We rent racing drones by the day at club tracks, where most craft crash at least once a day. We want our own five-inch FPV racing quadcopter, 215 mm between motors on the diagonal, with a closed, streamlined body.

1. Volume: 2,000 a year, from a small shop that machines metal and sheet, moulds plastics and builds circuit boards. It has no fibre lay-up or extraction for conductive dust, and its moulds open straight, without slides.
2. Cost: aim for 160 euros a craft without its pack, of which the frame and body take 20.
3. Mass: 300 g without the pack.
4. Lift: at least six times the flying weight at full throttle, in bursts of up to 5 s.
5. Pack: our four-cell, 14.8 V, 1,300 mAh packs, 72 x 35 x 30 mm and 160 g, with XT60 plugs. Customers change them without tools.
6. Camera: our stock 22 mm cameras, with M2 holes in their sides. We set the tilt at the bench, anywhere from 35 to 70 degrees above level.
7. Spares: motors on the 16 x 19 mm M3 pattern, propellers on M5 studs, boards on a 30.5 mm square of M3 screws, and an SMA video antenna must all interchange with our stock.
8. Repair: a broken arm is changed at a track-side bench without taking the boards apart. Soldering is acceptable.
9. Storage: craft stand without packs, antennas fitted, on shelves with 110 mm of clear height.
10. Setup: we change settings over a micro-B USB lead with the body closed.
11. Use: dry weather, -10 to 35 °C, dust and cut grass. Control is on 2.4 GHz and video on 5.8 GHz. The motors must stop if the control link is lost.

# The design

**What the lift asks**

At the target mass the craft flies at 460 g, or 4.5 N. Six times that is 27 N, so each rotor must give 6.8 N. I size everything for 8.3 N a rotor, which leaves room if the mass grows.

A five-inch disc has 0.0126 m² of area, and 8.3 N from it takes 136 W in ideal flow. A small propeller reaches perhaps half of that ideal, so I count on 270 W. At 26,000 rpm this is 0.10 N m. A direct-drive outrunner wound for 2,300 rpm a volt gives 0.0042 N m an ampere: 0.083 N m at 20 A and 0.112 N m at 27 A. It covers the need without a reducer, but only at its peak current. Four motors then draw 108 A, so full throttle is for bursts.

**Where the rotors and the pack go**

On a 215 mm diagonal, a square X puts neighbouring shafts 152 mm apart and leaves 25 mm between discs. I turn the arms to 50 degrees from the cross axis instead. The gap across falls to 11.6 mm and the gap lengthwise grows to 38 mm, which sets the rear rotors further behind the front ones' wash in fast flight.

The pack could ride on top, but a strap would then have to cross the closed body. I put it under the belly, on two rubber pads, with a 16 mm hook-and-loop strap through two slots. The arm bolts' heads are countersunk below the belly face so that nothing hard presses on the cells. The price is that the craft lands on its pack. A crash could pierce a cell and start a fire, so before release a tough moulded shoe must go under the pack, inside the strap, and pass drop tests. Until then the pack's protection is missed. The shoe's shape has still to be worked out, and so has what holds it when the pack is off; the model doesn't have it yet.

An upright antenna would reach 112 mm above the shelf. Leaning it back 34 degrees brings its tip to about 100 mm.

**Arms that come off one at a time**

One routed plate with four arms would have the fewest pieces, but every broken arm would then scrap the frame. I use four separate arms, 10 mm wide and 6 mm thick. Their pointed roots meet in the middle, and each hooks round a post on the bottom plate. A 2.5 mm clamp plate lies on top. Each arm has two M3 bolts of its own, running up into press nuts in that plate. A third bolt, 46 mm out, holds only the canopy.

The boards stand on four screws fixed in the clamp plate, so the stack stays whole during a repair. The posts are only 1.2 mm high, and the floor's rim stands 2 mm above the arms' undersides. With the plate slackened by a little over 2 mm, an arm lifts over both and slides out sideways.

Carbon plate would be the stiff, light choice, but this shop can't cut it safely, and finished carbon parts would strain a 20 euro frame. I take phenolic laminate, routed. At the canopy bolt's hole the bending moment is 8.3 N x 61.5 mm = 510 N mm. The bevelled section has about 22 mm³ of modulus left there, which gives 23 MPa, where such laminate breaks near 100. That leaves out the hole's notch, fatigue and crashes, so arms must pass load-cycle and crash tests before release. Stiffness is the weak side. With 7 GPa and 136 mm⁴ over the 74.5 mm outside the clamp, an arm bends 1.2 mm at full thrust. With some 40 g at its end it rings near 65 Hz, so the flight controller's filters must be tuned around that and proved in flight, or the arms made thicker.

**A body from straight-opening moulds**

Canopy and bottom plate are PA6-GF30. Moulding suits 2,000 a year and the frame's cost, and unlike carbon this plastic doesn't screen the radios. The seam lies just above the arms' undersides, so both halves draw straight off their cores. Four saddles on the canopy reach over the arms, and four fingers on the plate run beneath them. Under each arm is a 2.2 mm channel for three 1.8 mm motor leads. The camera window is formed in the mould; the antenna, USB, air and bolt holes are drilled in a jig.

Plastic creeps under a tight bolt. Eight aluminium bushes in the bottom plate therefore carry the arm bolts' preload from head to arm.

The camera sits between two moulded cheeks. Two M2 screws are both its pivot and its lock. A rib behind the case stops it at 30 and 80 degrees. In a 7 g turn the 12 g camera weighs 0.8 N; even 5 mm off the pivot that is 0.004 N m, against an estimated 0.1 N m of friction.

**Motors that can be opened**

Complete bought motors would be simpler, but a bent bell would then cost a whole motor. I buy wound stators, magnets and bearings, and the shop turns the base, bell cap, flux ring and shaft. Two 4 x 9 x 4 bearings sit in the base. The shaft is ground to 3.99 mm and slides through them by hand. A shim and circlip under the lower bearing carry the 8.3 N of thrust, which is little for bearings rated in the hundreds of newtons. With the motor off its arm and the clip out, the bell slides free.

A press fit alone holds the steel ring on the aluminium cap, 0.04 to 0.08 mm tight. Cooling by 30 K costs 0.009 mm of that. At the tight end the ring's thin wall may yield, so I want trial pressings before release, and a stronger steel if it does.

The propellers are moulded in polycarbonate, in two hands. Their thick roots are estimated to see 40 MPa at 26,000 rpm. Polycarbonate yields near 60 MPa, so before release both hands must pass overspeed and throttle-cycle spin tests behind a guard.

**Wiring, assembly and repair**

The speed controller lies lowest, next to the heavy leads. The flight controller stands above it on soft grommets, then come the video transmitter and the receiver. A 1,000 µF capacitor is tied to the floor, and each battery lead has a tie of its own, so a pull on the plug doesn't reach the solder. The antenna and receiver leads lie in loops that let the canopy rise 60 mm.

Motors are built and screwed to loose arms, and their leads are taped on. The arms go into the bottom plate on a jig, followed by clamp plate, bolts, boards, camera and canopy. Propellers go on last, after the motors have been tested. To change an arm, the bench takes off the canopy, cuts the capacitor's tie, unsolders three leads, untapes them and draws them out, removes two bolts and slackens six.

**Checked against the brief**

1. Volume and shop: the methods suit, as no piece needs lay-up, carbon cutting or a mould slide. But 2,000 craft take 32,000 turned motor pieces, whose machine hours must be worked out.
2. Cost: not costed. Moulded nylon, phenolic laminate, shop-turned motor parts and slide-free moulds serve it, but a priced parts list must show the 160 and 20 euros.
3. Mass: missed. I estimate 339 g. The shoe adds to it. I see no cheap way to shed 39 g, so release waits for the buyer's answer: accept this, or want a lighter, dearer craft?
4. Lift: 33.2 N against 4.9 N at that mass is 6.8 times, with 65 g in hand for the shoe; thrust is to be tested, and whether the pack can give 108 A, or 83 C. The speed controller makes an estimated 24 W, which heats some 8 J/K of board by 15 K in 5 s. The XT60 plug is rated 60 A steady and sees 108 A in these bursts. So the flight controller must be set to cut back to 60 A after 5 s, where the model still has 80 A, and before release the plug's and windings' heating over repeated bursts must be measured. There is no fuse, so a short can start a fire until one that bears the bursts is fitted.
5. Pack: met. At 35 mm wide it just fits between the strap slots, whose inner edges are 35.6 mm apart, and the strap needs no tool. Its protection in a crash is still missed, as the model doesn't yet have the shoe.
6. Camera: 30 to 80 degrees between stops covers the 35 to 70 asked, so met. The tapering nose leaves the screw heads little room, to be checked on first mouldings.
7. Spares: met on all four patterns: 16 x 19 mm M3, M5 studs, 30.5 mm M3 and SMA.
8. Repair: to be tried. The stack stays together, but a front arm's hook must pass the camera mount, and 2 mm of lift doesn't bring the leads under an arm over the floor's rim, so they must first be untaped and drawn out endways.
9. Storage: met, at about 100 of the 110 mm.
10. USB: not shown. The 13 mm hole in the right flank lies some 8 mm from the board, whose socket isn't drawn yet; a lead must be tried.
11. Use: at its loosest, the flux ring's fit keeps over 0.02 mm of tightness at -10 °C and full speed. At its tightest the ring may yield, so the trial pressings decide. The motors are open for cooling with a 0.15 mm air gap, so grit is to be tested, as are the boards' heat at 35 °C and the stop on lost link. The radios are on 2.4 and 5.8 GHz, as asked.

design.py (build123d, millimetres) builds the pieces and their assembly, and ends with product, the parts list, where each made piece names the folder of its shop programs. Its other words: bodies: what moves as one, the first standing still; joins: how the copies of a body hold; joints: a tree, each at 0 in the pose drawn; holds_by: the pair that keeps a setting, or hand, or load; flexible: thin and springy; stops: copies that meet at the end of a range; cables: drawn only; order: each copy with the way it comes from, and how far; show: about six seconds of the product at work; in_place: wound, tied or threaded where it sits; yearly: how many are made in a year; spec: the ratings, loads, sizes and flows of such a product; drives: what moves each axis; tools: tool points with their payload; balances: it walks, flies, swims or balances; tolerances: datums, sizes and fits that matter, by piece. Part 1 of 2:

FILE: design.py
"""The nose points to -Y, the craft's left is +X."""
import functools
import math

from build123d import *


# ---- Layout: a stretched X
WHEELBASE = 215
ARM_ANGLE = 50  # from the cross axis
REACH = WHEELBASE / 2
BELLY_Z, FLOOR_Z, ARM_Z, SEAM_Z = 1.5, 2.8, 5, 7  # bottom plate outside and inside, arms' underside, canopy's rim
M3_CLEAR = 3.2
OUTER_BOLT = 46  # along the arm: holds the canopy
ARM_BOLTS = ((15, 1.5), (28.5, 0))  # along and across: an arm's own two bolts
CSK_D, CSK_SINK = 6.72, 0.1  # ISO 10642 M3, sunk just under the face
STACK = 30.5  # standard 30.5 square board pattern

# ---- Arm, X along it from the craft's centre
ARM_W, ARM_T = 10, 6
DECK_Z = ARM_Z + ARM_T
TOP_BEVEL, TOP_FLAT = 30, 5.4  # degrees from upright, width left on top
UNDER_BEVEL, UNDER_FLAT = 45, 8
MOTOR_X, MOTOR_Y = 16, 19  # standard 16 x 19 motor pattern
LOBE_R, EAR_R = 5, 3.5  # the pad round the screws
PAD_HOLE, HEAD_D, HEAD_SINK = 6.5, 6.2, 3
EAR_FLARE, EAR_MOUTH = 40, 3  # the head seats in the two small ears open outward
ROOT_GAP = 0.1  # to the planes where the roots meet
POST, POST_D, POST_H, HOOK_R = (17, 7.1), 3.8, 1.2, 2.1  # the hook and its post, low enough to lift an arm off under the slackened clamp plate

# ---- Shell
WALL = 1.1
# Control net of the canopy's left half, nose to tail; each row runs from below the rim up to the crown.
CANOPY_NET = (
    ((16.5, -44.5, -6), (15, -47.5, -0.5), (13.5, -51, 2), (11, -54.5, 2), (8.5, -57, 2), (5.5, -59, 2), (3, -60, 2), (0, -60.5, 2)),
    ((17.5, -42.5, 0), (14.5, -46.5, 8), (12.5, -51, 11), (10, -53.5, 13), (7.5, -56, 14), (5, -57.5, 14.5), (2.5, -58.5, 14.5), (0, -59, 14.5)),
    ((19.5, -38.5, 2), (15.5, -43.5, 11.5), (13.5, -47.5, 19.5), (11, -52, 24.5), (8, -54.5, 27.5), (5.5, -57, 29), (3, -58, 29), (0, -58.5, 29)),
    ((22, -33.5, 3), (17.5, -37.5, 14), (15.5, -42, 25.5), (13.5, -45, 34.5), (11.5, -47.5, 40.5), (8, -50.5, 44.5), (4, -51.5, 45.5), (0, -52, 45.5)),
    ((24.5, -28.5, 3), (20, -30.5, 14.5), (18, -33.5, 28), (15.5, -35, 38.5), (14.5, -36, 46.5), (9, -36.5, 48.5), (4, -36.5, 50.5), (0, -36.5, 51.5)),
    ((28, -23, 3), (23.5, -23, 14.5), (21, -23, 28), (18.5, -23, 36), (16.5, -23, 42), (11.5, -23, 43.5), (5.5, -23, 47.5), (0, -23, 49)),
    ((30.5, -13, 2), (27.5, -13, 14.5), (24.5, -13, 28), (23, -13, 36.5), (21, -13, 41), (13, -13, 40), (6.5, -13, 46), (0, -13, 48)),
    ((30.5, 0, 2), (29, 0, 14.5), (26, 0, 28), (24.5, 0, 39.5), (22, 0, 46), (14, 0, 41), (7.5, 0, 46.5), (0, 0, 48.5)),
    ((30, 13, 2), (29, 13, 14.5), (25.5, 13, 27.5), (24, 13, 38.5), (21.5, 13, 46.5), (13.5, 13, 41.5), (7, 13, 45), (0, 13, 47.5)),
    ((29, 25, 2), (27.5, 25, 14), (24.5, 25, 25.5), (21.5, 25, 33.5), (18.5, 25, 38.5), (12, 25, 38), (6, 25, 41), (0, 25, 42.5)),
    ((27, 34, 2), (24, 36, 13), (20.5, 37.5, 21.5), (17, 38.5, 27), (13.5, 39, 31), (9, 40, 33), (4.5, 40, 34.5), (0, 40, 35)),  # tail
    ((25, 39, 0), (21, 42.5, 9), (17, 46.5, 14), (13.5, 48.5, 18), (10, 50, 20), (7, 51, 22), (3.5, 52, 23), (0, 52, 23)),
    ((23, 41.5, -6), (20.5, 45.5, 0), (16.5, 49.5, 2), (13.5, 52.5, 2), (10, 54.5, 2), (7, 56, 2), (3.5, 57, 2), (0, 57, 2)),
)
WINDOW_AT, WINDOW_SLOPE = (0, -58, 26.9), 39  # the flat of the nose
WINDOW = ((0, 1.6), (5, 3.2), (8.6, 9), (10.8, 18), (11.4, 26), (9.6, 29.6), (5, 32.2), (0, 34))  # across, and up the slope
SADDLE_END = 52
SADDLE = ((24, 2.4), (33, 2.4), (36.5, 0.7), (41, 0), (SADDLE_END, 0))  # along the arm, flare into the shell
SADDLE_FOOT, SADDLE_TOP, SADDLE_RISE = 7.7, 4.1, 0.7  # half widths; rise for each millimetre of flare
TUNNEL_R = 0.8  # the corners of a saddle's roof, inside
SHUT_OFF = 4  # lean of the faces where the halves of a mould meet
GATE_RELIEF = (6, 0.7)  # width and depth: in the bottom plate's rim, under the vestige of the canopy's gate at the tail
DISH = ((BELLY_Z, 2.8, 0.93), (2.3, 1.5, 0.955), (3.9, 0.6, 0.985), (SEAM_Z, 0, 1))  # height, inset from the rim, length scale
DISH_ROOM = ((FLOOR_Z, 2.7, 0.945), (3.6, 2, 0.97), (5, 1.5, 0.99), (SEAM_Z, WALL, 1))
BOSS_D, BOLT_SINK = 5.6, 0.8  # under the canopy's bolts and the posts
BUSH_D, BUSH_H, BUSH_PRESS, BUSH_BOSS = 5.5, 2.4, 0.05, 8  # metal bushes bear the arm bolts' preload
INSERT_D, INSERT_H = 4, 3  # heat-set M3 inserts under the camera mount
STRAP_X, STRAP_W, STRAP_T = 19, 16, 1
NOTCH_X, NOTCH_W, NOTCH_Y = 9.8, 5.4, 45.5  # two notches in the tail for the battery leads
AIR_HOLE, AIR_AT = 7, (15.5, 35.5)
AERIAL_HOLE, AERIAL_BORE, AERIAL_L, AERIAL_IN = 3, 1.6, 34, 3  # the aerials' tubes
AERIALS = (((-3, 50, 15), 92), ((-15, 42.5, 15), 174))  # a point on each tube's axis and its heading: nearly at right angles, under the propellers
USB_HOLE = 13  # in the right flank, for a micro-B plug
ANTENNA_AT, ANTENNA_LEAN = (0, 39.6, 34.3), 34
SMA_D, SMA_PITCH, SMA_HOLE, SMA_AF = 6.35, 0.706, 6.5, 8  # SMA, 1/4-36 UNS
SMA_SEAT_D, SMA_SEAT_T = 10, 2.2
CLAMP_T, CLAMP_WINDOW, CLAMP_LOBE = 2.5, 14, 4.5
PRESS_NUT_D, PRESS_NUT_H, PRESS_NUT_HOLE = 5.6, 1.5, 4.2  # broaching nut M3; head and shank are equally long
GRIP, GRIP_R, GRIP_Y = (29, 18), 3, 25.5  # clear of strap and arm bolts

# ---- Motor 2206, Z from the pad
BELL_D, BASE_FOOT_D, BASE_H, BASE_RIM = 27.6, 25.2, 4.7, 0.6
BASE_FLOOR, BASE_ROOM_D, BASE_SPOKE, BASE_WINDOW = 3, 24.6, 6, (6.8, 11.4)
SLOT_L, SLOT_H, SLOT_Z, SLOT_FLOOR = 9, 2.5, 2.6, 9
SLEEVE_W, SLEEVE_T, SLEEVE_L = 6.4, 0.3, 3.4
TUBE_D, TUBE_H, COLLAR_D, TUBE_BORE = 10.6, 12.8, 12, 8
BEARING_BORE, BEARING_D, BEARING_W = 4, 9, 4  # 684ZZ
BALL_D, BALL_CIRCLE, BALL_PLAY = 1.3, 6.3, 0.01
BEARING_SEAT = BEARING_D - 0.01  # N7, a light press that leaves the balls their play
JOURNAL_D = BEARING_BORE - 0.01  # g6: the bell slides into its bearings by hand, and out again for service
BEARING_Z = (1.6, TUBE_H - BEARING_W)
STATOR_D, STATOR_H, STATOR_Z, TEETH, TOOTH_W = 22, 6, 6.4, 12, 1.7
POLES, AIR_GAP, MAGNET_H, MAGNET_ARC = 14, 0.15, 7, 21
RING_Z, RING_H = 5, 10
RING_BORE, RING_SEAT, RING_STEP = 25, 26, 12.7  # 1.3 of iron behind the magnets, counterbored above them for the cap
SPIGOT_Z, SPIGOT_BORE, SPIGOT_LEAD, WEB_Z = 12.9, 23.5, 0.4, 14.2
WEB_TOP, RIM_TOP, RIM_D, SEAT_Z, SEAT_D = 15.9, 16.4, 24.4, 17.2, 11
CAP_WINDOWS, CAP_WINDOW, CAP_SPOKE = 5, (6.3, 11.7), 2.4
WINDOW_R = 1.6  # corners of the milled windows
FINGER_H, FINGER_D, FINGER_ARC = 1.2, 24.9, 4.4  # a crown on the cap spaces the magnets
HUB_BORE, PRESS, RING_PRESS = 5.5, 0.03, 0.06
RING_FIT_Z = 14  # where the ring's seat and the cap's spigot are gauged
SHAFT_END, FLANGE_D, FLANGE_Z, SHOULDER_D = 0.3, 7, 13.2, 5.4
SHIM_T, CLIP_T, GROOVE_D, GROOVE_W = 0.3, 0.4, 3.8, 0.5  # DIN 471 groove; the shim is picked to set the end play
STUD_D, STUD_PITCH, STUD_TOP = 5, 0.8, 33  # M5 propeller stud
THREAD_END = 22
LEAD_IN = 0.3

# ---- Propeller 5 x 4.5, Z from its seat
HUB_D, HUB_H, PROP_BORE, BLADES = 13.4, 8, 5.1, 3
HUB_CORES, HUB_CORE_D, HUB_CORE_H = 6, 2, 6.5
# The roots flare and blend into the hub: about 40 MPa at full throttle, 26,000 rpm. Tips and edges are thick enough to fill
# radius, leading edge (ahead, height), trailing edge (ahead, height), thickness
BLADE = ((4, 4.6, 6, -3.6, 3.3, 5.4), (7.5, 5.1, 6.7, -3.2, 3.5, 4.8), (11, 6, 7.7, -2.6, 3.8, 4), (16, 7.2, 9.2, -2.3, 4.6, 2.8),
         (23, 8.8, 10.9, -3.2, 5.6, 1.6), (30, 9.4, 12.6, -4, 6.8, 1.2), (37, 9, 14.1, -4.3, 8.4, 1.1), (44, 7.9, 14.5, -3.3, 9.8, 1.1),
         (51, 6.5, 14.1, -2.3, 10.6, 1.1), (56, 4.9, 13.5, -1.8, 11.1, 1.1), (60, 3.3, 13.3, -1.8, 11.7, 1.1), (63.3, 0.3, 14.2, -1.7, 13.9, 1.1))
LEADING_EDGE, TRAILING_EDGE, CAMBER, ROOT_BLEND = 0.5, 0.8, 0.035, 2.5
# front right, front left, rear left, rear right: side, end, hand (1 anticlockwise), blade angle, bell angle
ROTORS = ((-1, -1, 1, 29, 31), (1, -1, -1, 16, 63), (1, 1, 1, 51, 42), (-1, 1, -1, 16, 24))

# ---- Camera, Z along its lens from the pivot
PIVOT_Y, PIVOT_Z = -38, 29
TILT, TILT_RANGE = 45, (30, 80)  # above the horizon
CASE_W, CASE_BACK, CASE_FRONT, CASE_BOSS = 22, -11, 4.5, 0.2
LENS_D, LENS_FRONT, LENS_THREAD = 17.4, 14, 12  # M12 lens
CHEEK_X, CHEEK_T, CHEEK_R, PIVOT_HOLE = CASE_W / 2 + CASE_BOSS, 1.4, 3.5, 2.2
MOUNT_Y, MOUNT_T, MOUNT_BOLTS = (-42, -29), 1.6, ((-6, -36), (6, -36))
RIB_T, RIB_Y = 1, (-57, -23)  # two ribs of the bottom plate bear the mount

# ---- Electronics
BOARD, BOARD_T, BOARD_R, BOARD_HOLE = 36, 1.6, 2.75, 4
GROMMET_D, GROMMET_LIP, NUT_H, SPACER_H, VTX_T, CAN_H, TAPE_T = 6, 2, 4, 2, 1, 2.5, 1  # grommet lips as squeezed from 2.4
GROMMET_H = BOARD_T + 2 * GROMMET_LIP
STACK_Z = DECK_Z + CLAMP_T + NUT_H
ESC_Z = STACK_Z + GROMMET_LIP
FC_Z = ESC_Z + GROMMET_H
VTX_Z = STACK_Z + 2 * GROMMET_H + SPACER_H
USB_Z = FC_Z + BOARD_T + 1.3
ESC_W, ESC_TAIL = 41, 7.7  # the speed controller is wider, and longer at the rear for its shunts and battery pads
PHASE_X, PHASE_Y = ESC_W / 2 - 1.6, (2, 6, 10)  # motor pads along each side
BATTERY_PAD, BATTERY_LEAD_D = (8.3, 21.9), 4.5  # 12 AWG silicone
CAP_D, CAP_L, CAP_AT, CAP_PITCH, CAP_HOLE, CAP_HOLE_Y = 12.5, 20, (0, 26, 9.8), 5, 0.9, 23.5
CRADLE_Y, CRADLE_W, CRADLE_TOP = (29, 41), 10, 5.6
TIE_W, TIE_T, CAP_TIE_Y, LEAD_TIE_Y = 2.5, 1, 37, 42.2
PLUG_AT = (-4, 82, 0)
HARNESS_X, CAMERA_PLUG_X, VTX_PLUG_X, RX_PLUG_X, PLUG_Y = -4, 6, -5.5, 6, 17.2  # mouths of the keyed sockets
MMCX_Y = 20.5  # where the antenna's pigtail leaves its plug
LEAD_D, WRAP_T = 1.8, 0.25  # 20 AWG silicone
WRAP, WRAP_PITCH, WRAP_LAP = (52.5, 91.5), 7.5, 0.2  # along the arm; each turn of the tape leaves a step
# The three leads of a motor (along the arm, across it, height): from the winding, round the arm's outer side, then under it.
LEADS = (
    ((100, -1.9, 15.4), (97.8, -1.9, 14.1), (95.4, -1.9, 13.6), (92, -1.9, 13.6), (87, -2.7, 12.8), (83, -4, 10.8), (80, -5.9, 7.9), (77.5, -6, 5.7), (74.5, -4.3, 3.9), (71, -1.3, 3.8), (66, 1.3, 4), (57, 2.8, 3.9), (51, 3.6, 4), (46, 3.8, 4), (41, 2.5, 4), (35, -2.2, 4), (29, -5.3, 4)),
    ((100, 0, 15.4), (97.8, 0, 14.1), (95.4, 0, 13.6), (92, 0, 13.6), (86, -1, 13.3), (80.5, -3.8, 11.3), (77.4, -5.7, 8.3), (74.8, -6, 6), (71.8, -4.5, 4.1), (68, -1.7, 3.9), (63.5, -0.1, 4), (57, -0.6, 3.9), (51, -2.7, 4), (46, -3.8, 4), (41, -3.6, 4), (35, -4.7, 3.9), (29, -7.4, 4.2)),
    ((100, 1.9, 15.4), (97.8, 1.9, 14.1), (95.4, 1.9, 13.6), (92, 1.9, 13.6), (85, 0.9, 12.4), (78, -3.4, 11.7), (74.8, -5.6, 8.5), (72.1, -6.1, 6.3), (69, -4.9, 4.3), (65.5, -3.1, 3.9), (61.5, -2.2, 4), (57, -2.8, 4), (51, -4.9, 4.1), (46, -5.5, 4.8), (41, -5.5, 4.8), (35, -6.5, 4.8), (30, -7.9, 6.4)),
)
# and up the side of the stack (x, y, height)
LEAD_RISERS = (((21.6, 14.8, 4.4), (22.5, 10.3, 5.6), (24.8, 6.5, 9), (24.8, 4.3, 18.7), (21.9, 2.9, 21.5)),
               ((23.6, 14.4, 5.8), (24.6, 10.3, 8.9), (25.4, 8.5, 14.4), (24.1, 7.8, 19.5), (21.8, 6.9, 21.5)),
               ((25.1, 15.2, 7.9), (25.3, 12.4, 10.2), (25.1, 10.2, 15.3), (23.6, 10, 19.9), (21.1, 10, 21.7)))
# The other leads inside the shell (x, y, height). Coax and aerials lie in loops that let the canopy rise 60
BATTERY_LEAD = ((8.3, 20.5, 17.2), (8.5, 23.8, 16.8), (8.8, 26.9, 15.6), (9.5, 31.8, 11.2), (9.8, 36.6, 6.8), (9.8, 39.3, 5.7))
COAX = ((-6.2, 20, 35), (-9.4, 18.1, 35.9), (-11.7, 15, 36.7), (-12.6, 11, 37), (-11.8, 3, 37), (-11, -4.5, 37), (-7.8, -12.3, 37), (0, -15.5, 37), (7.8, -12.3, 37.3), (11, -4.5, 37.9),
        (9.5, 5, 38.6), (4.2, 15, 38.6), (1.6, 20, 37.6), (0.3, 24.5, 35.7))
AERIAL_LEADS = (((1, -9, 36.7), (0.7, -11.4, 38.7), (0, -12.2, 41.8), (-0.8, -9.8, 45), (-2, 5.1, 41.6), (-4, 20, 38.5), (-6, 31, 29), (-5, 40, 21.2), (-3.2, 46.3, 16.2)),
                ((-1.5, -9, 36.7), (-1.9, -11.4, 39.1), (-2.4, -11.7, 42), (-3, -9.4, 44.7), (-3.9, 4.9, 41.4), (-6.5, 20, 37.8), (-8, 29, 28), (-8.5, 36, 19.5), (-11.5, 41.3, 15.7)))

UP = (Align.CENTER, Align.CENTER, Align.MIN)
CORNERS = [rotor[:2] for rotor in ROTORS]
STACK_HOLES = [(side * STACK / 2, end * STACK / 2) for side, end in CORNERS]


def turned(x, y, angle):
    c, s = math.cos(math.radians(angle)), math.sin(math.radians(angle))
    return x * c - y * s, x * s + y * c


def on_arm(side, end, along, across=0):
    """Plan position of a point of the arm in that corner."""
    x, y = turned(along, across, ARM_ANGLE)
    return side * x, end * y


ARM_HEADINGS = [math.degrees(math.atan2(*on_arm(*corner, 1)[::-1])) for corner in CORNERS]
WINDOW_PLANE = Plane(WINDOW_AT, x_dir=(1, 0, 0), z_dir=(0, *turned(0, 1, WINDOW_SLOPE)))
ANTENNA = Location(ANTENNA_AT, (-ANTENNA_LEAN, 0, 0))
CAMERA = Location((0, PIVOT_Y, PIVOT_Z), (90 - TILT, 0, 0))


def belt(circles):
    """An outline drawn anticlockwise round circles (x, y, r; r < 0 is a hollow): for each, its arc's start, middle, end and r."""
    normals = []
    for (x0, y0, r0), (x1, y1, r1) in zip(circles, circles[1:] + circles[:1]):
        normals.append(math.atan2(y1 - y0, x1 - x0) - math.acos((r0 - r1) / math.hypot(x1 - x0, y1 - y0)))
    arcs = []
    for (x, y, r), a, b in zip(circles, normals[-1:] + normals[:-1], normals):
        sweep = math.copysign(math.copysign(1, r) * (b - a) % math.tau, r)
        arcs.append((*((x + r * math.cos(a + sweep * t), y + r * math.sin(a + sweep * t)) for t in (0, 0.5, 1)), r))
    return arcs


def belt_face(circles):
    arcs = belt(circles)
    edges = [Edge.make_three_point_arc(*arc[:3]) for arc in arcs]
    return Face(Wire(edges + [Edge.make_line(a[2], b[0]) for a, b in zip(arcs, arcs[1:] + arcs[:1])]))


def turn_profile(*points):
    """The half section (radius, height) of a round piece, ready to revolve."""
    return Face(Wire.make_polygon([(r, 0, z) for r, z in points]))


def spoke_window(count, inner, outer, spoke):
    """The window on +X between two of count spokes, and the centres of its four corner radii."""
    corners = []
    for radius, way in ((outer - WINDOW_R, -1), (outer - WINDOW_R, 1), (inner + WINDOW_R, 1), (inner + WINDOW_R, -1)):
        corners.append(turned(radius, 0, way * (180 / count - math.degrees(math.asin((spoke / 2 + WINDOW_R) / radius)))))
    a, b, c, d = corners
    path = Wire([Edge.make_three_point_arc(a, (outer - WINDOW_R, 0), b), Edge.make_line(b, c), Edge.make_three_point_arc(c, (inner + WINDOW_R, 0), d), Edge.make_line(d, a)])
    return Face(path.offset_2d(WINDOW_R)), corners


# ---------------------------------------------------------------- frame
def pad_circles(lobe, ear, ear_at=MOTOR_X / 2):
    places = ((0, -MOTOR_Y / 2, lobe), (ear_at, 0, ear), (0, MOTOR_Y / 2, lobe), (-ear_at, 0, ear))
    return [(REACH + turned(x, y, -ARM_ANGLE)[0], turned(x, y, -ARM_ANGLE)[1], r) for x, y, r in places]


def bevel_circles(flat, pad, neck=92):
    """The edge of the flat that a bevel leaves; it swings wide of the root, which stays square."""
    half = flat / 2
    return [(11, 2, 14), (31, -half - 5, -5), (90, -ARM_W, half - ARM_W), *pad, (neck, ARM_W, half - ARM_W), (31, half + 5, -5)]


def root_circle(x, y, r):
    return (*turned(x, y, -ARM_ANGLE), r)


ARM_OUTLINE = [root_circle(2 + ROOT_GAP, 2 + ROOT_GAP, 2), root_circle(7, 2 + ROOT_GAP, 2), (23, -3, 3), (28, -ARM_W / 2 - 6, -6), (90, -ARM_W, -ARM_W / 2),
               *pad_circles(LOBE_R, EAR_R), (92, ARM_W, -ARM_W / 2), (POST[0], ARM_W / 2 + HOOK_R, -HOOK_R), root_circle(1.5 + ROOT_GAP, 19, 1.5)]
ARM_TOP = bevel_circles(TOP_FLAT, pad_circles(TOP_FLAT / 2, EAR_R - 0.4))
ARM_UNDER = bevel_circles(UNDER_FLAT, pad_circles(UNDER_FLAT / 2, EAR_R, MOTOR_X / 2 - HEAD_SINK + 0.1))  # it has run out where the heads bear
ARM_HOLES = [*ARM_BOLTS, (OUTER_BOLT, 0)]
PAD_HOLES = [circle[:2] for circle in pad_circles(0, 0)]
EAR_SEATS = list(zip(pad_circles(0, HEAD_D / 2)[1::2], pad_circles(0, HEAD_D / 2 + EAR_MOUTH * math.sin(math.radians(EAR_FLARE)), MOTOR_X / 2 + EAR_MOUTH)[1::2]))


def bevel(flat, z, depth, angle):
    """The wedge that runs round a flat at height z and leaves the bevel."""
    wide = (abs(depth) + 0.5) * math.tan(math.radians(angle))
    over, arcs = z - math.copysign(0.5, depth), belt([(x, y, r - 0.5 * math.tan(math.radians(angle))) for x, y, r in flat])
    solids = []
    for (x, y, _), (start, middle, end, r), after in zip(flat, arcs, arcs[1:] + arcs[:1]):
        out = Vector(end[0] - x, end[1] - y) * (wide / r)
        edge = Vector(*end, over)
        section = Face(Wire.make_polygon([edge, edge + out, Vector(*end, z + depth) + out]))
        sweep_angle = 2 * (Vector(middle) - Vector(x, y)).get_angle(Vector(end) - Vector(x, y))
        solids += [Solid.revolve(section, sweep_angle, Axis((x, y, 0), (0, 0, -r))), Solid.extrude(section, Vector(after[0]) - Vector(end))]
    return solids


@functools.cache
def make_arm_a():
    """Front right and rear left arm."""
    with BuildPart() as arm:
        extrude(belt_face(ARM_OUTLINE), ARM_T, dir=(0, 0, 1))
        add(bevel(ARM_TOP, ARM_T, -5, TOP_BEVEL), mode=Mode.SUBTRACT)
        add(bevel(ARM_UNDER, 0, 4, UNDER_BEVEL), mode=Mode.SUBTRACT)
        with Locations(*ARM_HOLES, *PAD_HOLES):
            Cylinder(M3_CLEAR / 2, ARM_T, align=UP, mode=Mode.SUBTRACT)
        with Locations(*PAD_HOLES[::2]):
            Cylinder(HEAD_D / 2, HEAD_SINK, align=UP, mode=Mode.SUBTRACT)
        extrude([belt_face(seat) for seat in EAR_SEATS], HEAD_SINK, dir=(0, 0, 1), mode=Mode.SUBTRACT)
        with Locations((REACH, 0)):
            Cylinder(PAD_HOLE / 2, ARM_T, align=UP, mode=Mode.SUBTRACT)
    return arm.part


def make_arm_b():
    """Front left and rear right arm."""
    with BuildPart() as arm:
        add(make_arm_a())
        mirror(about=Plane.XZ, mode=Mode.REPLACE)
    return arm.part


BOLT_HOLES = [on_arm(*corner, *bolt) for corner in CORNERS for bolt in ARM_BOLTS]
CLAMP_OUTLINE = [circle for way in (1, -1) for circle in (
    (way * 28, 0, -12), (*on_arm(way, way, *ARM_BOLTS[1]), CLAMP_LOBE), (0, way * 29, -12), (*on_arm(-way, way, *ARM_BOLTS[1]), CLAMP_LOBE))]


def countersinks(places, z):
    """Seats of M3 countersunk heads in an underside at height z."""
    seat = Solid.make_cone(CSK_D / 2 + CSK_SINK, M3_CLEAR / 2, (CSK_D - M3_CLEAR) / 2 + CSK_SINK)
    return [seat.moved(Pos(x, y, z)) for x, y in places]


def make_clamp_plate():
    """Holds the arms' nuts and carries the stack on screws of its own."""
    with BuildPart() as plate:
        extrude(belt_face(CLAMP_OUTLINE), CLAMP_T, dir=(0, 0, 1))
        Cylinder(CLAMP_WINDOW / 2, CLAMP_T, align=UP, mode=Mode.SUBTRACT)
        with Locations(*BOLT_HOLES):
            Cylinder(PRESS_NUT_HOLE / 2, CLAMP_T, align=UP, mode=Mode.SUBTRACT)
        with Locations(*STACK_HOLES):
            Cylinder(M3_CLEAR / 2, CLAMP_T, align=UP, mode=Mode.SUBTRACT)
        add(countersinks(STACK_HOLES, 0), mode=Mode.SUBTRACT)
    return plate.part


BUSH_Z = ARM_Z - BUSH_H
BUSH_MOUTH = CSK_D + 2 * (BELLY_Z + CSK_SINK - BUSH_Z)  # the head's cone where it enters the bush


def make_arm_bush():
    """Lies between a bolt's head and the arm, so that no plastic is under preload. Its knurl isn't drawn"""
    outside, bore = (BUSH_D + BUSH_PRESS) / 2, M3_CLEAR / 2
    with BuildPart() as bush:
        revolve(turn_profile((BUSH_MOUTH / 2, 0), (outside - 0.1, 0), (outside, 0.4), (outside, BUSH_H), (bore, BUSH_H), (bore, BUSH_MOUTH / 2 - bore)), Axis.Z)
    return bush.part


def faired(points, steps=3):
    """Points of the cubic B-spline on a row of control points."""
    p = [points[0] * 2 - points[1], *points, points[-1] * 2 - points[-2]]
    spans = [(k, j / steps) for k in range(len(points) - 1) for j in range(steps)] + [(len(points) - 2, 1)]
    return [(p[k] * (1 - t) ** 3 + p[k + 1] * (3 * t**3 - 6 * t * t + 4) + p[k + 2] * (3 * t * (1 + t - t * t) + 1) + p[k + 3] * t**3) / 6 for k, t in spans]


@functools.cache
def dome(wall=0):
    """The canopy's body above the seam, or with wall the room in it."""
    rows = [faired([Vector(p) for p in row] + [Vector(-x, y, z) for x, y, z in row[-2::-1]]) for row in CANOPY_NET]
    grid = [faired(column) for column in zip(*rows)]
    step = lambda line, k: line[min(k + 1, len(line) - 1)] - line[max(k - 1, 0)]
    grid = [[p + step(line, j).cross(step([other[j] for other in grid], i)).normalized() * -wall for j, p in enumerate(line)] for i, line in enumerate(grid)]
    skin = Face.make_surface_from_array_of_points(grid, tol=0.03, min_deg=3, max_deg=3)
    low = SEAM_Z - 0.5 * bool(wall)
    body = min(Solid.make_box(100, 160, 60, Plane((-50, -80, low))).split(skin, Keep.ALL), key=lambda solid: solid.volume)
    return body.split(WINDOW_PLANE.offset(-wall), Keep.BOTTOM)


def across_arm(along, points):
    """A section of a saddle or finger from its right half (across, height)."""
    return Wire.make_polygon([(along, w, z) for w, z in points] + [(along, -w, z) for w, z in points[::-1]])


def leaning_end(solid, z, way):
    """A saddle's or finger's hollow, cut off beyond its end by a plane that leans from height z: inward as it rises (way 1) or falls (-1)."""
    along, up = turned(1, 0, way * SHUT_OFF)
    return solid.split(Plane((SADDLE_END + 0.8, 0, z), z_dir=(along, 0, up)), Keep.BOTTOM)


def at_arms(solid):
    return [solid.rotate(Axis.Z, heading) for heading in ARM_HEADINGS]


@functools.cache
def canopy_outside():
    top = DECK_Z + WALL
    saddle = Solid.make_loft([across_arm(along, ((SADDLE_FOOT + flare, SEAM_Z), (SADDLE_FOOT + flare - 0.2, SEAM_Z + 0.8), (SADDLE_TOP + flare, top + flare * SADDLE_RISE))) for along, flare in SADDLE], ruled=True)
    with BuildPart() as body:
        add(dome())
        add(at_arms(saddle))
        add(Solid.make_cone(SMA_SEAT_D / 2 + 1.7, SMA_SEAT_D / 2, 2, Plane(ANTENNA).offset(-2)))  # seat of the antenna socket
    return body.part


@functools.cache
def canopy_room():
    foot, top = SADDLE_FOOT - WALL, SADDLE_TOP - 0.7
    sections = [across_arm(along, ((foot + flare + 0.1, SEAM_Z - 0.5), (foot + flare - 0.1, SEAM_Z + 0.6), (top + flare, DECK_Z + flare * SADDLE_RISE))) for along, flare in (*SADDLE[:-1], (SADDLE_END + 1, 0))]
    tunnel = Solid.make_loft([section.fillet_2d(TUNNEL_R, section.vertices().group_by(Axis.Z)[-1]) for section in sections], ruled=True)
    with BuildPart() as room:
        add(dome(WALL))
        add(at_arms(leaning_end(tunnel, SEAM_Z, 1)))
        add(Solid.make_cone(SMA_SEAT_D / 2, SMA_SEAT_D / 2 + 1.5, 1.7, Plane(ANTENNA).offset(-SMA_SEAT_T)), mode=Mode.SUBTRACT)
    return room.part


def window_cutter():
    half = [WINDOW_PLANE.from_local_coords(p) for p in WINDOW]
    outline = Edge.make_spline(half + [Vector(-p.X, p.Y, p.Z) for p in half[-2:0:-1]], periodic=True)
    return Solid.extrude(Face(Wire([outline])).moved(Pos(0, 0, 1)), (0, 0, -3))


@functools.cache
def canopy_holes():
    """Place, direction and diameter of the two air holes, the two aerial holes, the antenna hole and the USB hole."""
    skin, holes = max(dome().faces(), key=lambda face: face.area), []
    at, normal = skin.find_intersection_points(Axis((*AIR_AT, 0), (0, 0, 1)))[0]
    holes += [(Vector(side * at.X, at.Y, at.Z), -Vector(side * normal.X, normal.Y, normal.Z), AIR_HOLE) for side in (1, -1)]
    for point, heading in AERIALS:
        way = -Vector(turned(1, 0, heading))
        holes.append((min((at for at, _ in skin.find_intersection_points(Axis(point, way))), key=way.dot), way, AERIAL_HOLE))
    flank = min((at for at, _ in skin.find_intersection_points(Axis((0, 0, USB_Z), (-1, 0, 0)))), key=lambda at: at.X)
    return holes + [(ANTENNA.position, -Plane(ANTENNA).z_dir, SMA_HOLE), (flank, Vector(1, 0, 0), USB_HOLE)]


def make_canopy():
    with BuildPart() as canopy:
        add(canopy_outside())
        add(canopy_room(), mode=Mode.SUBTRACT)
        add(window_cutter(), mode=Mode.SUBTRACT)
        for at, way, d in canopy_holes():
            add(Solid.make_cylinder(d / 2, 5, Plane(at - way * 1.5, z_dir=way)), mode=Mode.SUBTRACT)
        with Locations(*[(*on_arm(*corner, OUTER_BOLT), DECK_Z) for corner in CORNERS]):
            Cylinder(M3_CLEAR / 2, 4, mode=Mode.SUBTRACT)
    return canopy.part


@functools.cache
def rim_points(count=24):
    """The canopy's rim at even steps, anticlockwise from the nose."""
    half = dome().faces().sort_by(Axis.Z)[0].split(Plane.YZ, Keep.TOP)
    left = Wire([edge for edge in half.edges() if edge.geom_type != GeomType.LINE]).positions([(k + 0.5) / count for k in range(count)])
    left.sort(key=lambda p: p.Y)
    return left + [Vector(-p.X, p.Y, p.Z) for p in left[::-1]]


def dish(rings):
    """A body whose sections follow the canopy's rim."""
    ring = rim_points()
    inward = [Vector(0, 0, 1).cross(ring[(k + 1) % len(ring)] - ring[k - 1]).normalized() for k in range(len(ring))]
    sections = []
    for z, inset, length in rings:
        points = [((p + n * inset).X, (p + n * inset).Y * length, z) for p, n in zip(ring, inward)]
        sections.append(Wire([Edge.make_spline(points, periodic=True, parameters=list(range(len(points) + 1)))]))
    return Solid.make_loft(sections)


@functools.cache
def plate_outside():
    finger = Solid.make_loft([across_arm(along, ((SADDLE_FOOT + flare - 1, BELLY_Z), (SADDLE_FOOT + flare - 0.2, BELLY_Z + 0.8), (SADDLE_FOOT + flare, SEAM_Z))) for along, flare in SADDLE], ruled=True)
    with BuildPart() as body:
        add(dish(DISH))
        add(at_arms(finger))
    return body.part


COVER_HOLES = [on_arm(*corner, OUTER_BOLT) for corner in CORNERS]
CAP_TIE_X, LEAD_TIE_X = CAP_D / 2, BATTERY_LEAD_D / 2 + 0.1  # half the inner width of a tie
TIE_SLOTS = [(side * x, y) for side in (1, -1) for x, y in ((CAP_TIE_X + TIE_T / 2, CAP_TIE_Y), *((NOTCH_X + way * (LEAD_TIE_X + TIE_T / 2), LEAD_TIE_Y) for way in (1, -1)))]


@functools.cache
def plate_room():
    """All that the core of the mould forms: the hollow round bosses, ribs and posts, the holes, slots and notches."""
    half, height = SADDLE_FOOT - WALL, ARM_Z - BELLY_Z
    channel = Solid.make_loft([across_arm(along, ((half + flare - 0.25, FLOOR_Z), (half + flare, SEAM_Z))) for along, flare in (*SADDLE[:-1], (SADDLE_END + 1, 0))], ruled=True)
    with BuildPart() as room:
        add(dish(DISH_ROOM))
        add(at_arms(leaning_end(channel, SEAM_Z, -1)))
        for places, d in ((COVER_HOLES + [on_arm(*corner, *POST) for corner in CORNERS], BOSS_D), (BOLT_HOLES + list(MOUNT_BOLTS), BUSH_BOSS)):
            with Locations(*[(x, y, BELLY_Z) for x, y in places]):
                Cone(d / 2 + 0.05, d / 2, height, align=UP, mode=Mode.SUBTRACT)
        with Locations(*[(x, y, FLOOR_Z) for x, y in COVER_HOLES]):
            Cone(BOSS_D / 2 + BOLT_SINK, BOSS_D / 2 - 0.1, BOLT_SINK + 0.1, align=UP, mode=Mode.SUBTRACT)  # keeps the wall over the head's seat
        with Locations(*[(x, sum(RIB_Y) / 2, BELLY_Z) for x, _ in MOUNT_BOLTS]):
            Box(RIB_T, RIB_Y[1] - RIB_Y[0], height, align=UP, mode=Mode.SUBTRACT)
        with BuildSketch(Plane.XY.offset(BELLY_Z)):
            for places, d in ((COVER_HOLES, M3_CLEAR), (MOUNT_BOLTS, INSERT_D), (BOLT_HOLES, BUSH_D)):
                with Locations(*places):
                    Circle(d / 2)
            with Locations((-STRAP_X, 0), (STRAP_X, 0)):
                RectangleRounded(2.4, STRAP_W + 0.8, 0.5)
            with Locations(*TIE_SLOTS):
                RectangleRounded(TIE_T + 0.6, TIE_W + 0.6, 0.3)
        extrude(amount=height)
        with BuildSketch(Plane.XY.offset(BELLY_Z)):
            with Locations((-NOTCH_X, NOTCH_Y), (NOTCH_X, NOTCH_Y)):
                RectangleRounded(NOTCH_W, 12, 1, align=(Align.CENTER, Align.MIN))
        extrude(amount=SEAM_Z - BELLY_Z, taper=-SHUT_OFF)
        width, depth = GATE_RELIEF
        with BuildSketch(Plane.XY.offset(SEAM_Z - depth)):
            with Locations((0, NOTCH_Y)):
                Rectangle(width, 12, align=(Align.CENTER, Align.MIN))
        extrude(amount=depth, taper=-45)
    return room.part


def hook_posts():
    top = ARM_Z + POST_H
    post = Solid.revolve(turn_profile((0, ARM_Z), (POST_D / 2, ARM_Z), (POST_D / 2 - 0.02, top - LEAD_IN), (POST_D / 2 - LEAD_IN, top), (0, top)), 360, Axis.Z)
    return [post.moved(Pos(*on_arm(*corner, *POST))) for corner in CORNERS]


def cradles():
    """Two ribs that the capacitor is tied down on."""
    with BuildPart() as ribs:
        with BuildSketch(Plane.XY.offset(FLOOR_Z)):
            with Locations(*[(0, y) for y in CRADLE_Y]):
                Rectangle(CRADLE_W, RIB_T + 0.1)
        extrude(amount=CRADLE_TOP - FLOOR_Z, taper=0.6)
        with Locations(CAP_AT):
            Cylinder(CAP_D / 2, 2 * CAP_L, rotation=(90, 0, 0), mode=Mode.SUBTRACT)
    return ribs.solids()


def head_seats():
    """The arm bolts' heads lie under the belly's face, so nothing hard stands against the pack. The canopy's, well beside it, are half sunk."""
    return [Solid.make_cylinder(HEAD_D / 2, BOLT_SINK, Plane((x, y, BELLY_Z))) for x, y in COVER_HOLES] + countersinks(BOLT_HOLES, BELLY_Z)


def make_bottom_plate():
    """A shallow dish with a finger under each arm."""
    with BuildPart() as plate:
        add(plate_outside())
        add(head_seats(), mode=Mode.SUBTRACT)
        add(plate_room(), mode=Mode.SUBTRACT)
        add(hook_posts())
        add(cradles())
    return plate.part


def mount_blank():
    """The camera mount as it leaves the mould."""
    rise, (front, back) = PIVOT_Z - ARM_Z, MOUNT_Y
    lean = math.tan(math.radians(0.6))
    with BuildPart() as mount:
        with BuildSketch(Plane.YZ) as side:
            with BuildLine():
                flank = Polyline((PIVOT_Y - CHEEK_R, rise), (front, 0), (back, 0), (PIVOT_Y + CHEEK_R * 0.97, rise + CHEEK_R * 0.25))
                ThreePointArc(flank @ 1, (PIVOT_Y, rise + CHEEK_R), flank @ 0)
            make_face()
        extrude(amount=CHEEK_X + 3, both=True)
        with BuildSketch(Plane.XZ) as section:
            outer = [(CHEEK_X + CHEEK_T + lean * (rise - z), z) for z in (0, rise + 5)]
            inner = [(CHEEK_X - lean * (rise - z), z) for z in (rise + 5, MOUNT_T)]
            Polygon(*outer, *inner, *[(-x, z) for x, z in (outer + inner)[::-1]], align=None)
            fillet(section.vertices().group_by(Axis.Y)[1], 1)
        extrude(amount=60, mode=Mode.INTERSECT)
        with Locations(*MOUNT_BOLTS):
            Cylinder(M3_CLEAR / 2, MOUNT_T, align=UP, mode=Mode.SUBTRACT)
        # A rib behind the camera: the back of the case lies on its two slopes at the ends of the tilt.
        low, high = TILT_RANGE
        behind = lambda tilt, up: tuple(Vector(PIVOT_Y, rise) + Vector(turned(-CASE_BACK, up, -tilt)))
        apex = CASE_BACK * math.tan(math.radians(high - low) / 2)
        toe, heel = behind(low, -10), behind(high, -apex + 1.7)
        rib = ((toe[0] - 0.2, MOUNT_T), (back, MOUNT_T), heel[:2], behind(low, apex)[:2], toe[:2])
        sides = [Wire.make_polygon([(way * (CHEEK_T / 2 + lean * (heel[1] - z)), y, z) for y, z in rib]) for way in (-1, 1)]
        add(Solid.make_loft(sides, ruled=True))
    return mount.part


def make_camera_mount():
    """Two cheeks that the camera's screws pinch."""
    with BuildPart() as mount:
        add(mount_blank())
        with Locations((0, PIVOT_Y, PIVOT_Z - ARM_Z)):
            Cylinder(PIVOT_HOLE / 2, 3 * CHEEK_X, rotation=(0, 90, 0), mode=Mode.SUBTRACT)
    return mount.part


def make_grip_pad():
    with BuildPart() as pad:
        with BuildSketch():
            RectangleRounded(*GRIP, GRIP_R)
        extrude(amount=BELLY_Z)
    return pad.part


def make_battery_strap():
    """A strap 200 long that goes round the pack; drawn as a tight loop on the belly, without its spare length"""
    with BuildPart() as strap:
        with BuildSketch(Plane.XZ):
            with Locations((0, (BELLY_Z + FLOOR_Z) / 2)):
                RectangleRounded(2 * STRAP_X + STRAP_T, FLOOR_Z - BELLY_Z + 2 * STRAP_T, 1.2)
                RectangleRounded(2 * STRAP_X - STRAP_T, FLOOR_Z - BELLY_Z, 0.3, mode=Mode.SUBTRACT)
        extrude(amount=STRAP_W / 2, both=True)
    return strap.part


def tie_down(half, z):
    """A cable tie through two slots of the floor and over a round thing at height z. Its tail is cut off."""
    circles = [(half - 0.5, BELLY_Z + 0.5, 0.5), (0, z, half), (0.5 - half, BELLY_Z + 0.5, 0.5)]
    with BuildPart() as tie:
        with BuildSketch(Plane.XZ):
            add(belt_face([(x, y, r + TIE_T) for x, y, r in circles]))
            with Locations((0, z + half + TIE_T / 2)):
                Rectangle(4.5, 3.6, align=(Align.CENTER, Align.MIN))  # ratchet head
            add(belt_face(circles), mode=Mode.SUBTRACT)
        extrude(amount=TIE_W / 2, both=True)
    return tie.part


def make_cable_tie():
    """Holds the capacitor on its cradles."""
    return tie_down(CAP_TIE_X, CAP_AT[2])


def make_lead_tie():
    """Holds a battery lead on the floor, and so takes the pull on the plug off its pad."""
    return tie_down(LEAD_TIE_X, FLOOR_Z + LEAD_TIE_X)


def wrap_section(along, over):
    """Tape drawn tight round the arm and its three leads."""
    arm = [(way * w, z, 0.4) for way in (1, -1) for w, z in ((TOP_FLAT / 2 - 0.3, DECK_Z - 0.45), (ARM_W / 2 - 0.45, SEAM_Z - 0.1), (ARM_W / 2 - 0.45, ARM_Z + 1.1), (UNDER_FLAT / 2 - 0.2, ARM_Z + 0.45))]
    leads = []
    for lead in LEADS:
        a, b = next((a, b) for a, b in zip(lead, lead[1:]) if b[0] <= along)
        t = (along - a[0]) / (b[0] - a[0])
        leads.append((a[1] + (b[1] - a[1]) * t, a[2] + (b[2] - a[2]) * t, LEAD_D / 2 + 0.35))
    ways = [turned(1, 0, 30 * k) for k in range(12)]
    far = [max(w * c + z * s + r for w, z, r in arm + leads) + over for c, s in ways]
    return Wire.make_polygon([(along, 2 * (far[k - 1] * s - far[k] * ways[k - 1][1]), 2 * (far[k] * ways[k - 1][0] - far[k - 1] * c)) for k, (c, s) in enumerate(ways)])


@functools.cache
def make_arm_wrap_a():
    start, end = WRAP
    turns = round((end - start) / WRAP_PITCH)
    edges = [start + WRAP_PITCH * k for k in range(turns)] + [end]
    with BuildPart() as wrap:
        for a, b in zip(edges, edges[1:]):
            stations = [(a + (b - a) * t, WRAP_T + WRAP_LAP * t) for t in (0, 1 / 3, 2 / 3, 1)]
            add(Solid.make_loft([wrap_section(along, over) for along, over in stations], ruled=True).cut(Solid.make_loft([wrap_section(along, 0) for along, _ in stations], ruled=True)))
        add(make_arm_a().moved(Pos(0, 0, ARM_Z)), mode=Mode.SUBTRACT)
    return wrap.part


def make_arm_wrap_b():
    with BuildPart() as wrap:
        add(make_arm_wrap_a())
        mirror(about=Plane.XZ, mode=Mode.REPLACE)
    return wrap.part


# ---------------------------------------------------------------- motor
BASE_HOLES = [turned(x, y, -45) for x, y in ((MOTOR_X / 2, 0), (0, MOTOR_Y / 2), (-MOTOR_X / 2, 0), (0, -MOTOR_Y / 2))]


def make_motor_base():
    """The side slots lie on X and Y, the screws between them."""
    seat, low, high = BEARING_SEAT / 2, BEARING_Z[0] + BEARING_W, BEARING_Z[1]
    with BuildPart() as base:
        revolve(turn_profile(
            (seat + LEAD_IN, 0), (BASE_FOOT_D / 2, 0), (BELL_D / 2, BASE_H - BASE_RIM), (BELL_D / 2, BASE_H), (BASE_ROOM_D / 2, BASE_H), (BASE_ROOM_D / 2, BASE_FLOOR),
            (COLLAR_D / 2, BASE_FLOOR), (COLLAR_D / 2, STATOR_Z), (TUBE_D / 2, STATOR_Z), (TUBE_D / 2, TUBE_H - 0.2), (TUBE_D / 2 - 0.2, TUBE_H), (seat + LEAD_IN, TUBE_H),
            (seat, TUBE_H - LEAD_IN), (seat, high), (TUBE_BORE / 2, high), (TUBE_BORE / 2, low), (seat, low), (seat, LEAD_IN)), Axis.Z)
        with BuildSketch() as windows:
            with PolarLocations(0, 4):
                add(spoke_window(4, *BASE_WINDOW, BASE_SPOKE)[0])
            with Locations(*BASE_HOLES):
                Circle(1.5)  # M3
        extrude(amount=BASE_FLOOR, mode=Mode.SUBTRACT)
        with BuildSketch(*[Plane(Rot(0, 0, 90 * k) * Plane.YZ.offset(SLOT_FLOOR).location) for k in range(4)]):
            with Locations((0, SLOT_Z)):
                SlotOverall(SLOT_L, SLOT_H)
        extrude(amount=BELL_D / 2, mode=Mode.SUBTRACT)
    return base.part


def make_lead_sleeve():
    """Shrunk round the three leads where they leave the base."""
    with BuildPart() as sleeve:
        with BuildSketch(Plane.YZ.offset(-BASE_ROOM_D / 2 + 0.3)):
            with Locations((0, SLOT_Z)):
                SlotOverall(SLEEVE_W, SLOT_H)
                SlotOverall(SLEEVE_W - 2 * SLEEVE_T, SLOT_H - 2 * SLEEVE_T, mode=Mode.SUBTRACT)
        extrude(amount=-SLEEVE_L)
    return sleeve.part


def make_stator_core():
    """Thirty laminations of 0.2, bonded and epoxy coated."""
    with BuildPart() as core:
        with BuildSketch(Plane.XY.offset(STATOR_Z)):
            Circle(STATOR_D / 2)
            Circle(STATOR_D / 2 - 0.8, mode=Mode.SUBTRACT)
            with PolarLocations(STATOR_D / 2, TEETH, 180 / TEETH):
                Rectangle(3, 1.3, mode=Mode.SUBTRACT)  # slot mouths
            with PolarLocations(8.3, TEETH):
                Rectangle(4.4, TOOTH_W)
            Circle(6.6)
            Circle(TUBE_D / 2 + 0.02, mode=Mode.SUBTRACT)
        extrude(amount=STATOR_H)
        chamfer(core.edges().filter_by(GeomType.CIRCLE).group_by(SortBy.RADIUS)[0], 0.2)
    return core.part


def make_stator_winding():
    middle = STATOR_Z + STATOR_H / 2
    with BuildPart() as coil:
        for radius, build in ((6.8, 0.85), (9.8, 1.4)):
            with BuildSketch(Plane.YZ.offset(radius)):
                with Locations((0, middle)):
                    RectangleRounded(TOOTH_W + 2 * build, STATOR_H + 2 * build, build + 0.2)
        loft()
        with Locations((0, 0, middle)):
            Box(STATOR_D, TOOTH_W, STATOR_H, mode=Mode.SUBTRACT)
    with BuildPart() as winding:
        revolve(turn_profile((7.2, STATOR_Z - 1.4), (8.4, STATOR_Z - 1.4), (8.4, STATOR_Z - 0.6), (7.2, STATOR_Z - 0.6)), Axis.Z)  # the turns that link the coils
        with PolarLocations(0, TEETH):
            add(coil.part)
    return winding.part


def make_bearing_outer():
    """With its shields, and its row of balls drawn as a solid ring"""
    with BuildPart() as race:
        revolve(turn_profile((3, 0.2), (4, 0.2), (4, 0), (BEARING_D / 2 - 0.1, 0), (BEARING_D / 2, 0.1), (BEARING_D / 2, BEARING_W - 0.1), (BEARING_D / 2 - 0.1, BEARING_W), (4, BEARING_W), (4, BEARING_W - 0.2), (3, BEARING_W - 0.2)), Axis.Z)
        with Locations((0, 0, BEARING_W / 2)):
            Torus(BALL_CIRCLE / 2, BALL_D / 2)
    return race.part


def ring(bore, outside, height):
    with BuildPart() as plain:
        Cylinder(outside / 2, height, align=UP)
        Cylinder(bore / 2, height, align=UP, mode=Mode.SUBTRACT)
    return plain.part


def make_bearing_inner():
    """The balls in its raceway hold it both ways along the shaft."""
    with BuildPart() as race:
        add(ring(BEARING_BORE, 5.6, BEARING_W))
        chamfer(race.edges().filter_by(GeomType.CIRCLE).group_by(SortBy.RADIUS)[0], 0.15)
        with Locations((0, 0, BEARING_W / 2)):
            Torus(BALL_CIRCLE / 2, BALL_D / 2 + BALL_PLAY, mode=Mode.SUBTRACT)
    return race.part


def make_flux_ring():
    with BuildPart() as steel:
        revolve(turn_profile((RING_BORE / 2, RING_Z), (BELL_D / 2 - 0.2, RING_Z), (BELL_D / 2, RING_Z + 0.2), (BELL_D / 2, RING_Z + RING_H - 0.15), (BELL_D / 2 - 0.15, RING_Z + RING_H),
                             (RING_SEAT / 2 + 0.2, RING_Z + RING_H), (RING_SEAT / 2, RING_Z + RING_H - 0.2), (RING_SEAT / 2, RING_STEP), (RING_BORE / 2, RING_STEP)), Axis.Z)
    return steel.part


def make_magnet():
    inner, outer = STATOR_D / 2 + AIR_GAP, RING_BORE / 2 - 0.02
    with BuildPart() as magnet:
        revolve(turn_profile((inner, SPIGOT_Z - MAGNET_H), (outer, SPIGOT_Z - MAGNET_H), (outer, SPIGOT_Z), (inner, SPIGOT_Z)), Axis.Z, MAGNET_ARC)
    return magnet.part

def make_bell_cap():
    """A magnet sits in each notch of its crown, the first on +X."""
    spigot, shoulder, bore = (RING_SEAT + RING_PRESS) / 2, RING_Z + RING_H, HUB_BORE / 2
    tip = SPIGOT_Z - FINGER_H
    finger = Solid.revolve(turn_profile((SPIGOT_BORE / 2, tip), (FINGER_D / 2, tip), (FINGER_D / 2, SPIGOT_Z), (SPIGOT_BORE / 2, SPIGOT_Z)), FINGER_ARC, Axis.Z)
    with BuildPart() as cap:
        revolve(turn_profile(
            (bore + LEAD_IN, WEB_Z), (SPIGOT_BORE / 2, WEB_Z), (SPIGOT_BORE / 2, SPIGOT_Z), (FINGER_D / 2, SPIGOT_Z), (spigot, SPIGOT_Z + SPIGOT_LEAD), (spigot, shoulder),
            (BELL_D / 2, shoulder), (BELL_D / 2, RIM_TOP - 0.7), (BELL_D / 2 - 0.7, RIM_TOP), (RIM_D / 2, RIM_TOP), (RIM_D / 2, WEB_TOP), (SEAT_D / 2, WEB_TOP),
            (SEAT_D / 2, SEAT_Z), (bore, SEAT_Z), (bore, WEB_Z + LEAD_IN)), Axis.Z)
        with BuildSketch(Plane.XY.offset(WEB_Z)):
            with PolarLocations(0, CAP_WINDOWS):
                add(spoke_window(CAP_WINDOWS, *CAP_WINDOW, CAP_SPOKE)[0])
        extrude(amount=WEB_TOP - WEB_Z, mode=Mode.SUBTRACT)
        with PolarLocations(0, POLES, 180 / POLES - FINGER_ARC / 2):
            add(finger)
    return cap.part


CLIP_Z = BEARING_Z[0] - SHIM_T - CLIP_T
GROOVE_Z = CLIP_Z + CLIP_T - GROOVE_W + 0.1
SEAT_END = SEAT_Z - 0.2


def make_motor_shaft():
    """Its flange holds the cap square, and the propeller's nut clamps the cap on it."""
    journal, seat, stud = JOURNAL_D / 2, (HUB_BORE + PRESS) / 2, STUD_D / 2
    with BuildPart() as shaft:
        revolve(turn_profile(
            (0, SHAFT_END), (journal - 0.2, SHAFT_END), (journal, SHAFT_END + 0.2), (journal, GROOVE_Z), (GROOVE_D / 2, GROOVE_Z), (GROOVE_D / 2, GROOVE_Z + GROOVE_W), (journal, GROOVE_Z + GROOVE_W),
            (journal, TUBE_H), (SHOULDER_D / 2, TUBE_H), (SHOULDER_D / 2, FLANGE_Z), (FLANGE_D / 2, FLANGE_Z), (FLANGE_D / 2, WEB_Z), (seat, WEB_Z), (seat, SEAT_END - seat + stud),
            (stud, SEAT_END), (stud, STUD_TOP - 0.5), (stud - 0.5, STUD_TOP), (0, STUD_TOP)), Axis.Z)
    return shaft.part


def make_shim():
    return ring(BEARING_BORE + 0.05, 5.6, SHIM_T)


def make_circlip():
    inner, across = GROOVE_D / 2, 1.25
    with BuildPart() as clip:
        with BuildSketch():
            with Locations((0, 0.18)):
                Circle(inner + 0.72)
            with Locations((-across, -1.1), (across, -1.1)):
                Rectangle(1.7, 4, align=(Align.CENTER, Align.MAX))
            Circle(inner + 2.2, mode=Mode.INTERSECT)
            Circle(inner, mode=Mode.SUBTRACT)
            Rectangle(0.8, 6, align=(Align.CENTER, Align.MAX), mode=Mode.SUBTRACT)
            with Locations((-across, -2.85), (across, -2.85)):
                Circle(0.5, mode=Mode.SUBTRACT)
        extrude(amount=CLIP_T)
    return clip.part


# ---------------------------------------------------------------- propeller
CHORD_STEPS = (0, 0.06, 0.16, 0.3, 0.5, 0.75, 1)
FULLNESS = (0, 0.6, 0.9, 1, 0.95, 0.7, 0)


def even_rows(rows, count):
    """Rows at even steps of their first value, on smooth curves through the given ones."""
    rates = [[(v - u) / (b[0] - a[0]) for u, v in zip(a, b)] for a, b in zip(rows, rows[1:])]
    slopes = [rates[0], *([(p + q) / 2 for p, q in zip(a, b)] for a, b in zip(rates, rates[1:])), rates[-1]]
    even = []
    for i in range(count):
        x = rows[0][0] + (rows[-1][0] - rows[0][0]) * i / (count - 1)
        k = sum(row[0] < x for row in rows[1:-1])
        h = rows[k + 1][0] - rows[k][0]
        t = (x - rows[k][0]) / h
        even.append([a + t * t * (3 - 2 * t) * (b - a) + h * t * (1 - t) * ((1 - t) * p - t * q) for a, b, p, q in zip(rows[k], rows[k + 1], slopes[k], slopes[k + 1])])
    return even


BLADE_ROWS = even_rows(BLADE, 21)


def blade_line(row, face):
    """Points of a section from the leading to the trailing edge: face 1 is its back, -1 its underside, 0 its camber line."""
    radius, y0, z0, y1, z1, thick = row
    edges = [LEADING_EDGE + (TRAILING_EDGE - LEADING_EDGE) * t for t in CHORD_STEPS]
    return [(radius, y0 + (y1 - y0) * t, z0 + (z1 - z0) * t + 4 * CAMBER * (y0 - y1) * t * (1 - t) + face * (edge + (thick - edge) * full) / 2) for t, edge, full in zip(CHORD_STEPS, edges, FULLNESS)]


def blade_section(row):
    back, under = blade_line(row, 1), blade_line(row, -1)
    curve = lambda points: Edge.make_spline(points, parameters=list(CHORD_STEPS))
    return Wire([curve(back), Edge.make_line(back[-1], under[-1]), curve(under), Edge.make_line(under[0], back[0])])


def hub_cores():
    pin = Solid.make_cone(HUB_CORE_D / 2, HUB_CORE_D / 2 - 0.1, HUB_CORE_H)
    return [place * pin for place in PolarLocations((HUB_D + PROP_BORE) / 4, HUB_CORES, 180 / HUB_CORES).local_locations]


@functools.cache
def make_propeller_ccw():
    blade = Solid.make_loft([blade_section(row) for row in BLADE_ROWS])
    hub, spare = HUB_D / 2, 5  # the hub is built longer, blended and then faced to its height
    with BuildPart() as propeller:
        with BuildSketch(Plane.XZ):
            with BuildLine():
                flank = ThreePointArc((0.5 - hub, -spare), (-hub, HUB_H / 2), (0.5 - hub, HUB_H + spare))  # drafted both ways from its waist
                Polyline(flank @ 1, (0, HUB_H + spare), (0, -spare), flank @ 0)
            make_face()
        revolve(axis=Axis.Z)
        with PolarLocations(0, BLADES):
            add(blade)
        fillet([edge for edge in propeller.edges(Select.NEW) if edge.geom_type == GeomType.BSPLINE], ROOT_BLEND)
        revolve(turn_profile((0, HUB_H), (hub, HUB_H), (hub + 2.5 * spare, HUB_H + spare), (0, HUB_H + spare)), Axis.Z, mode=Mode.SUBTRACT)
        split(bisect_by=Plane.XY)
        Cone(PROP_BORE / 2, PROP_BORE / 2 + 0.08, HUB_H, align=UP, mode=Mode.SUBTRACT)  # on the M5 stud
        add(hub_cores(), mode=Mode.SUBTRACT)
    return propeller.part


def make_propeller_cw():
    with BuildPart() as propeller:
        add(make_propeller_ccw())
        mirror(about=Plane.XZ, mode=Mode.REPLACE)
    return propeller.part


# ---------------------------------------------------------------- camera and radios
def make_camera_case():
    with BuildPart() as case:
        for z, width, corner in ((CASE_BACK, CASE_W - 2, 3), (CASE_BACK + 1, CASE_W, 4), (2.5, CASE_W, 4), (CASE_FRONT, CASE_W - 2.5, 6)):
            with BuildSketch(Plane.XY.offset(z)):
                RectangleRounded(width, width, corner)
        loft(ruled=True)
        Cylinder(2.4, 2 * CHEEK_X, rotation=(0, 90, 0))  # pivot bosses
        with BuildSketch(Plane.XY.offset(CASE_BACK + 1.2)):
            RectangleRounded(CASE_W - 4, CASE_W - 4, 3)
        extrude(amount=7, mode=Mode.SUBTRACT)
        add(make_camera_board(), mode=Mode.SUBTRACT)  # held between the halves of the case
        Cylinder(LENS_THREAD / 2, 2 * CASE_FRONT, mode=Mode.SUBTRACT)
        with Locations((-CHEEK_X, 0), (CHEEK_X, 0)):
            Cylinder(1, 9, rotation=(0, 90, 0), mode=Mode.SUBTRACT)  # M2, in brass inserts that are drawn as one with the case
    return case.part


def make_camera_board():
    with BuildPart() as board:
        with BuildSketch(Plane.XY.offset(-7)):
            RectangleRounded(CASE_W - 2.4, CASE_W - 2.4, 3)
        extrude(amount=1)
        with Locations((0, 0, -6)):
            Box(9, 9, 1.2, align=UP)  # image sensor
    return board.part


def make_lens():
    with BuildPart() as lens:
        revolve(turn_profile((0, -2), (LENS_THREAD / 2, -2), (LENS_THREAD / 2, 8), (7, 8), (7, 10), (LENS_D / 2, 10.8), (LENS_D / 2, LENS_FRONT - 0.3), (LENS_D / 2 - 0.3, LENS_FRONT),
                             (7.2, LENS_FRONT), (7, LENS_FRONT - 1), (5.5, LENS_FRONT - 1.4), (5.5, LENS_FRONT - 1.7), (6, LENS_FRONT - 1.7), (6, LENS_FRONT - 2.5), (0, LENS_FRONT - 2.5)), Axis.Z)
    return lens.part


def make_lens_glass():
    with BuildPart() as glass:
        with BuildSketch(Plane.XZ):
            with BuildLine():
                side = Polyline((0, LENS_FRONT - 0.2), (0, LENS_FRONT - 2.5), (6, LENS_FRONT - 2.5), (6, LENS_FRONT - 1.7), (5.5, LENS_FRONT - 1.7), (5.5, LENS_FRONT - 1.4))
                TangentArc(side @ 0, side @ 1, tangent=(1, 0))
            make_face()
        revolve(axis=Axis.Z)
    return glass.part


def make_lens_lock_ring():
    with BuildPart() as lock:
        with BuildSketch(Plane.XY.offset(CASE_FRONT)):
            Circle(7.8)
            with PolarLocations(8, 30):
                Circle(0.55, mode=Mode.SUBTRACT)
            Circle(LENS_THREAD / 2, mode=Mode.SUBTRACT)
        extrude(amount=2)
    return lock.part


def hexagon(across_flats, z, height):
    """A hexagon with its corners turned off."""
    r = across_flats / 2
    with BuildPart() as prism:
        with BuildSketch(Plane.XY.offset(z)):
            RegularPolygon(r, 6, major_radius=False)
        extrude(amount=height)
        revolve(turn_profile((0, z), (r * 0.98, z), (r * 1.2, z + r * 0.15), (r * 1.2, z + height - r * 0.15), (r * 0.98, z + height), (0, z + height)), Axis.Z, mode=Mode.INTERSECT)
    return prism.part


SMA_WASHER, SMA_TOP, PLUG_FOOT, PLUG_TOP = 0.5, 9.5, 5, 14.5  # along the antenna from its seat
SMA_FLANGE = -SMA_SEAT_T - SMA_WASHER
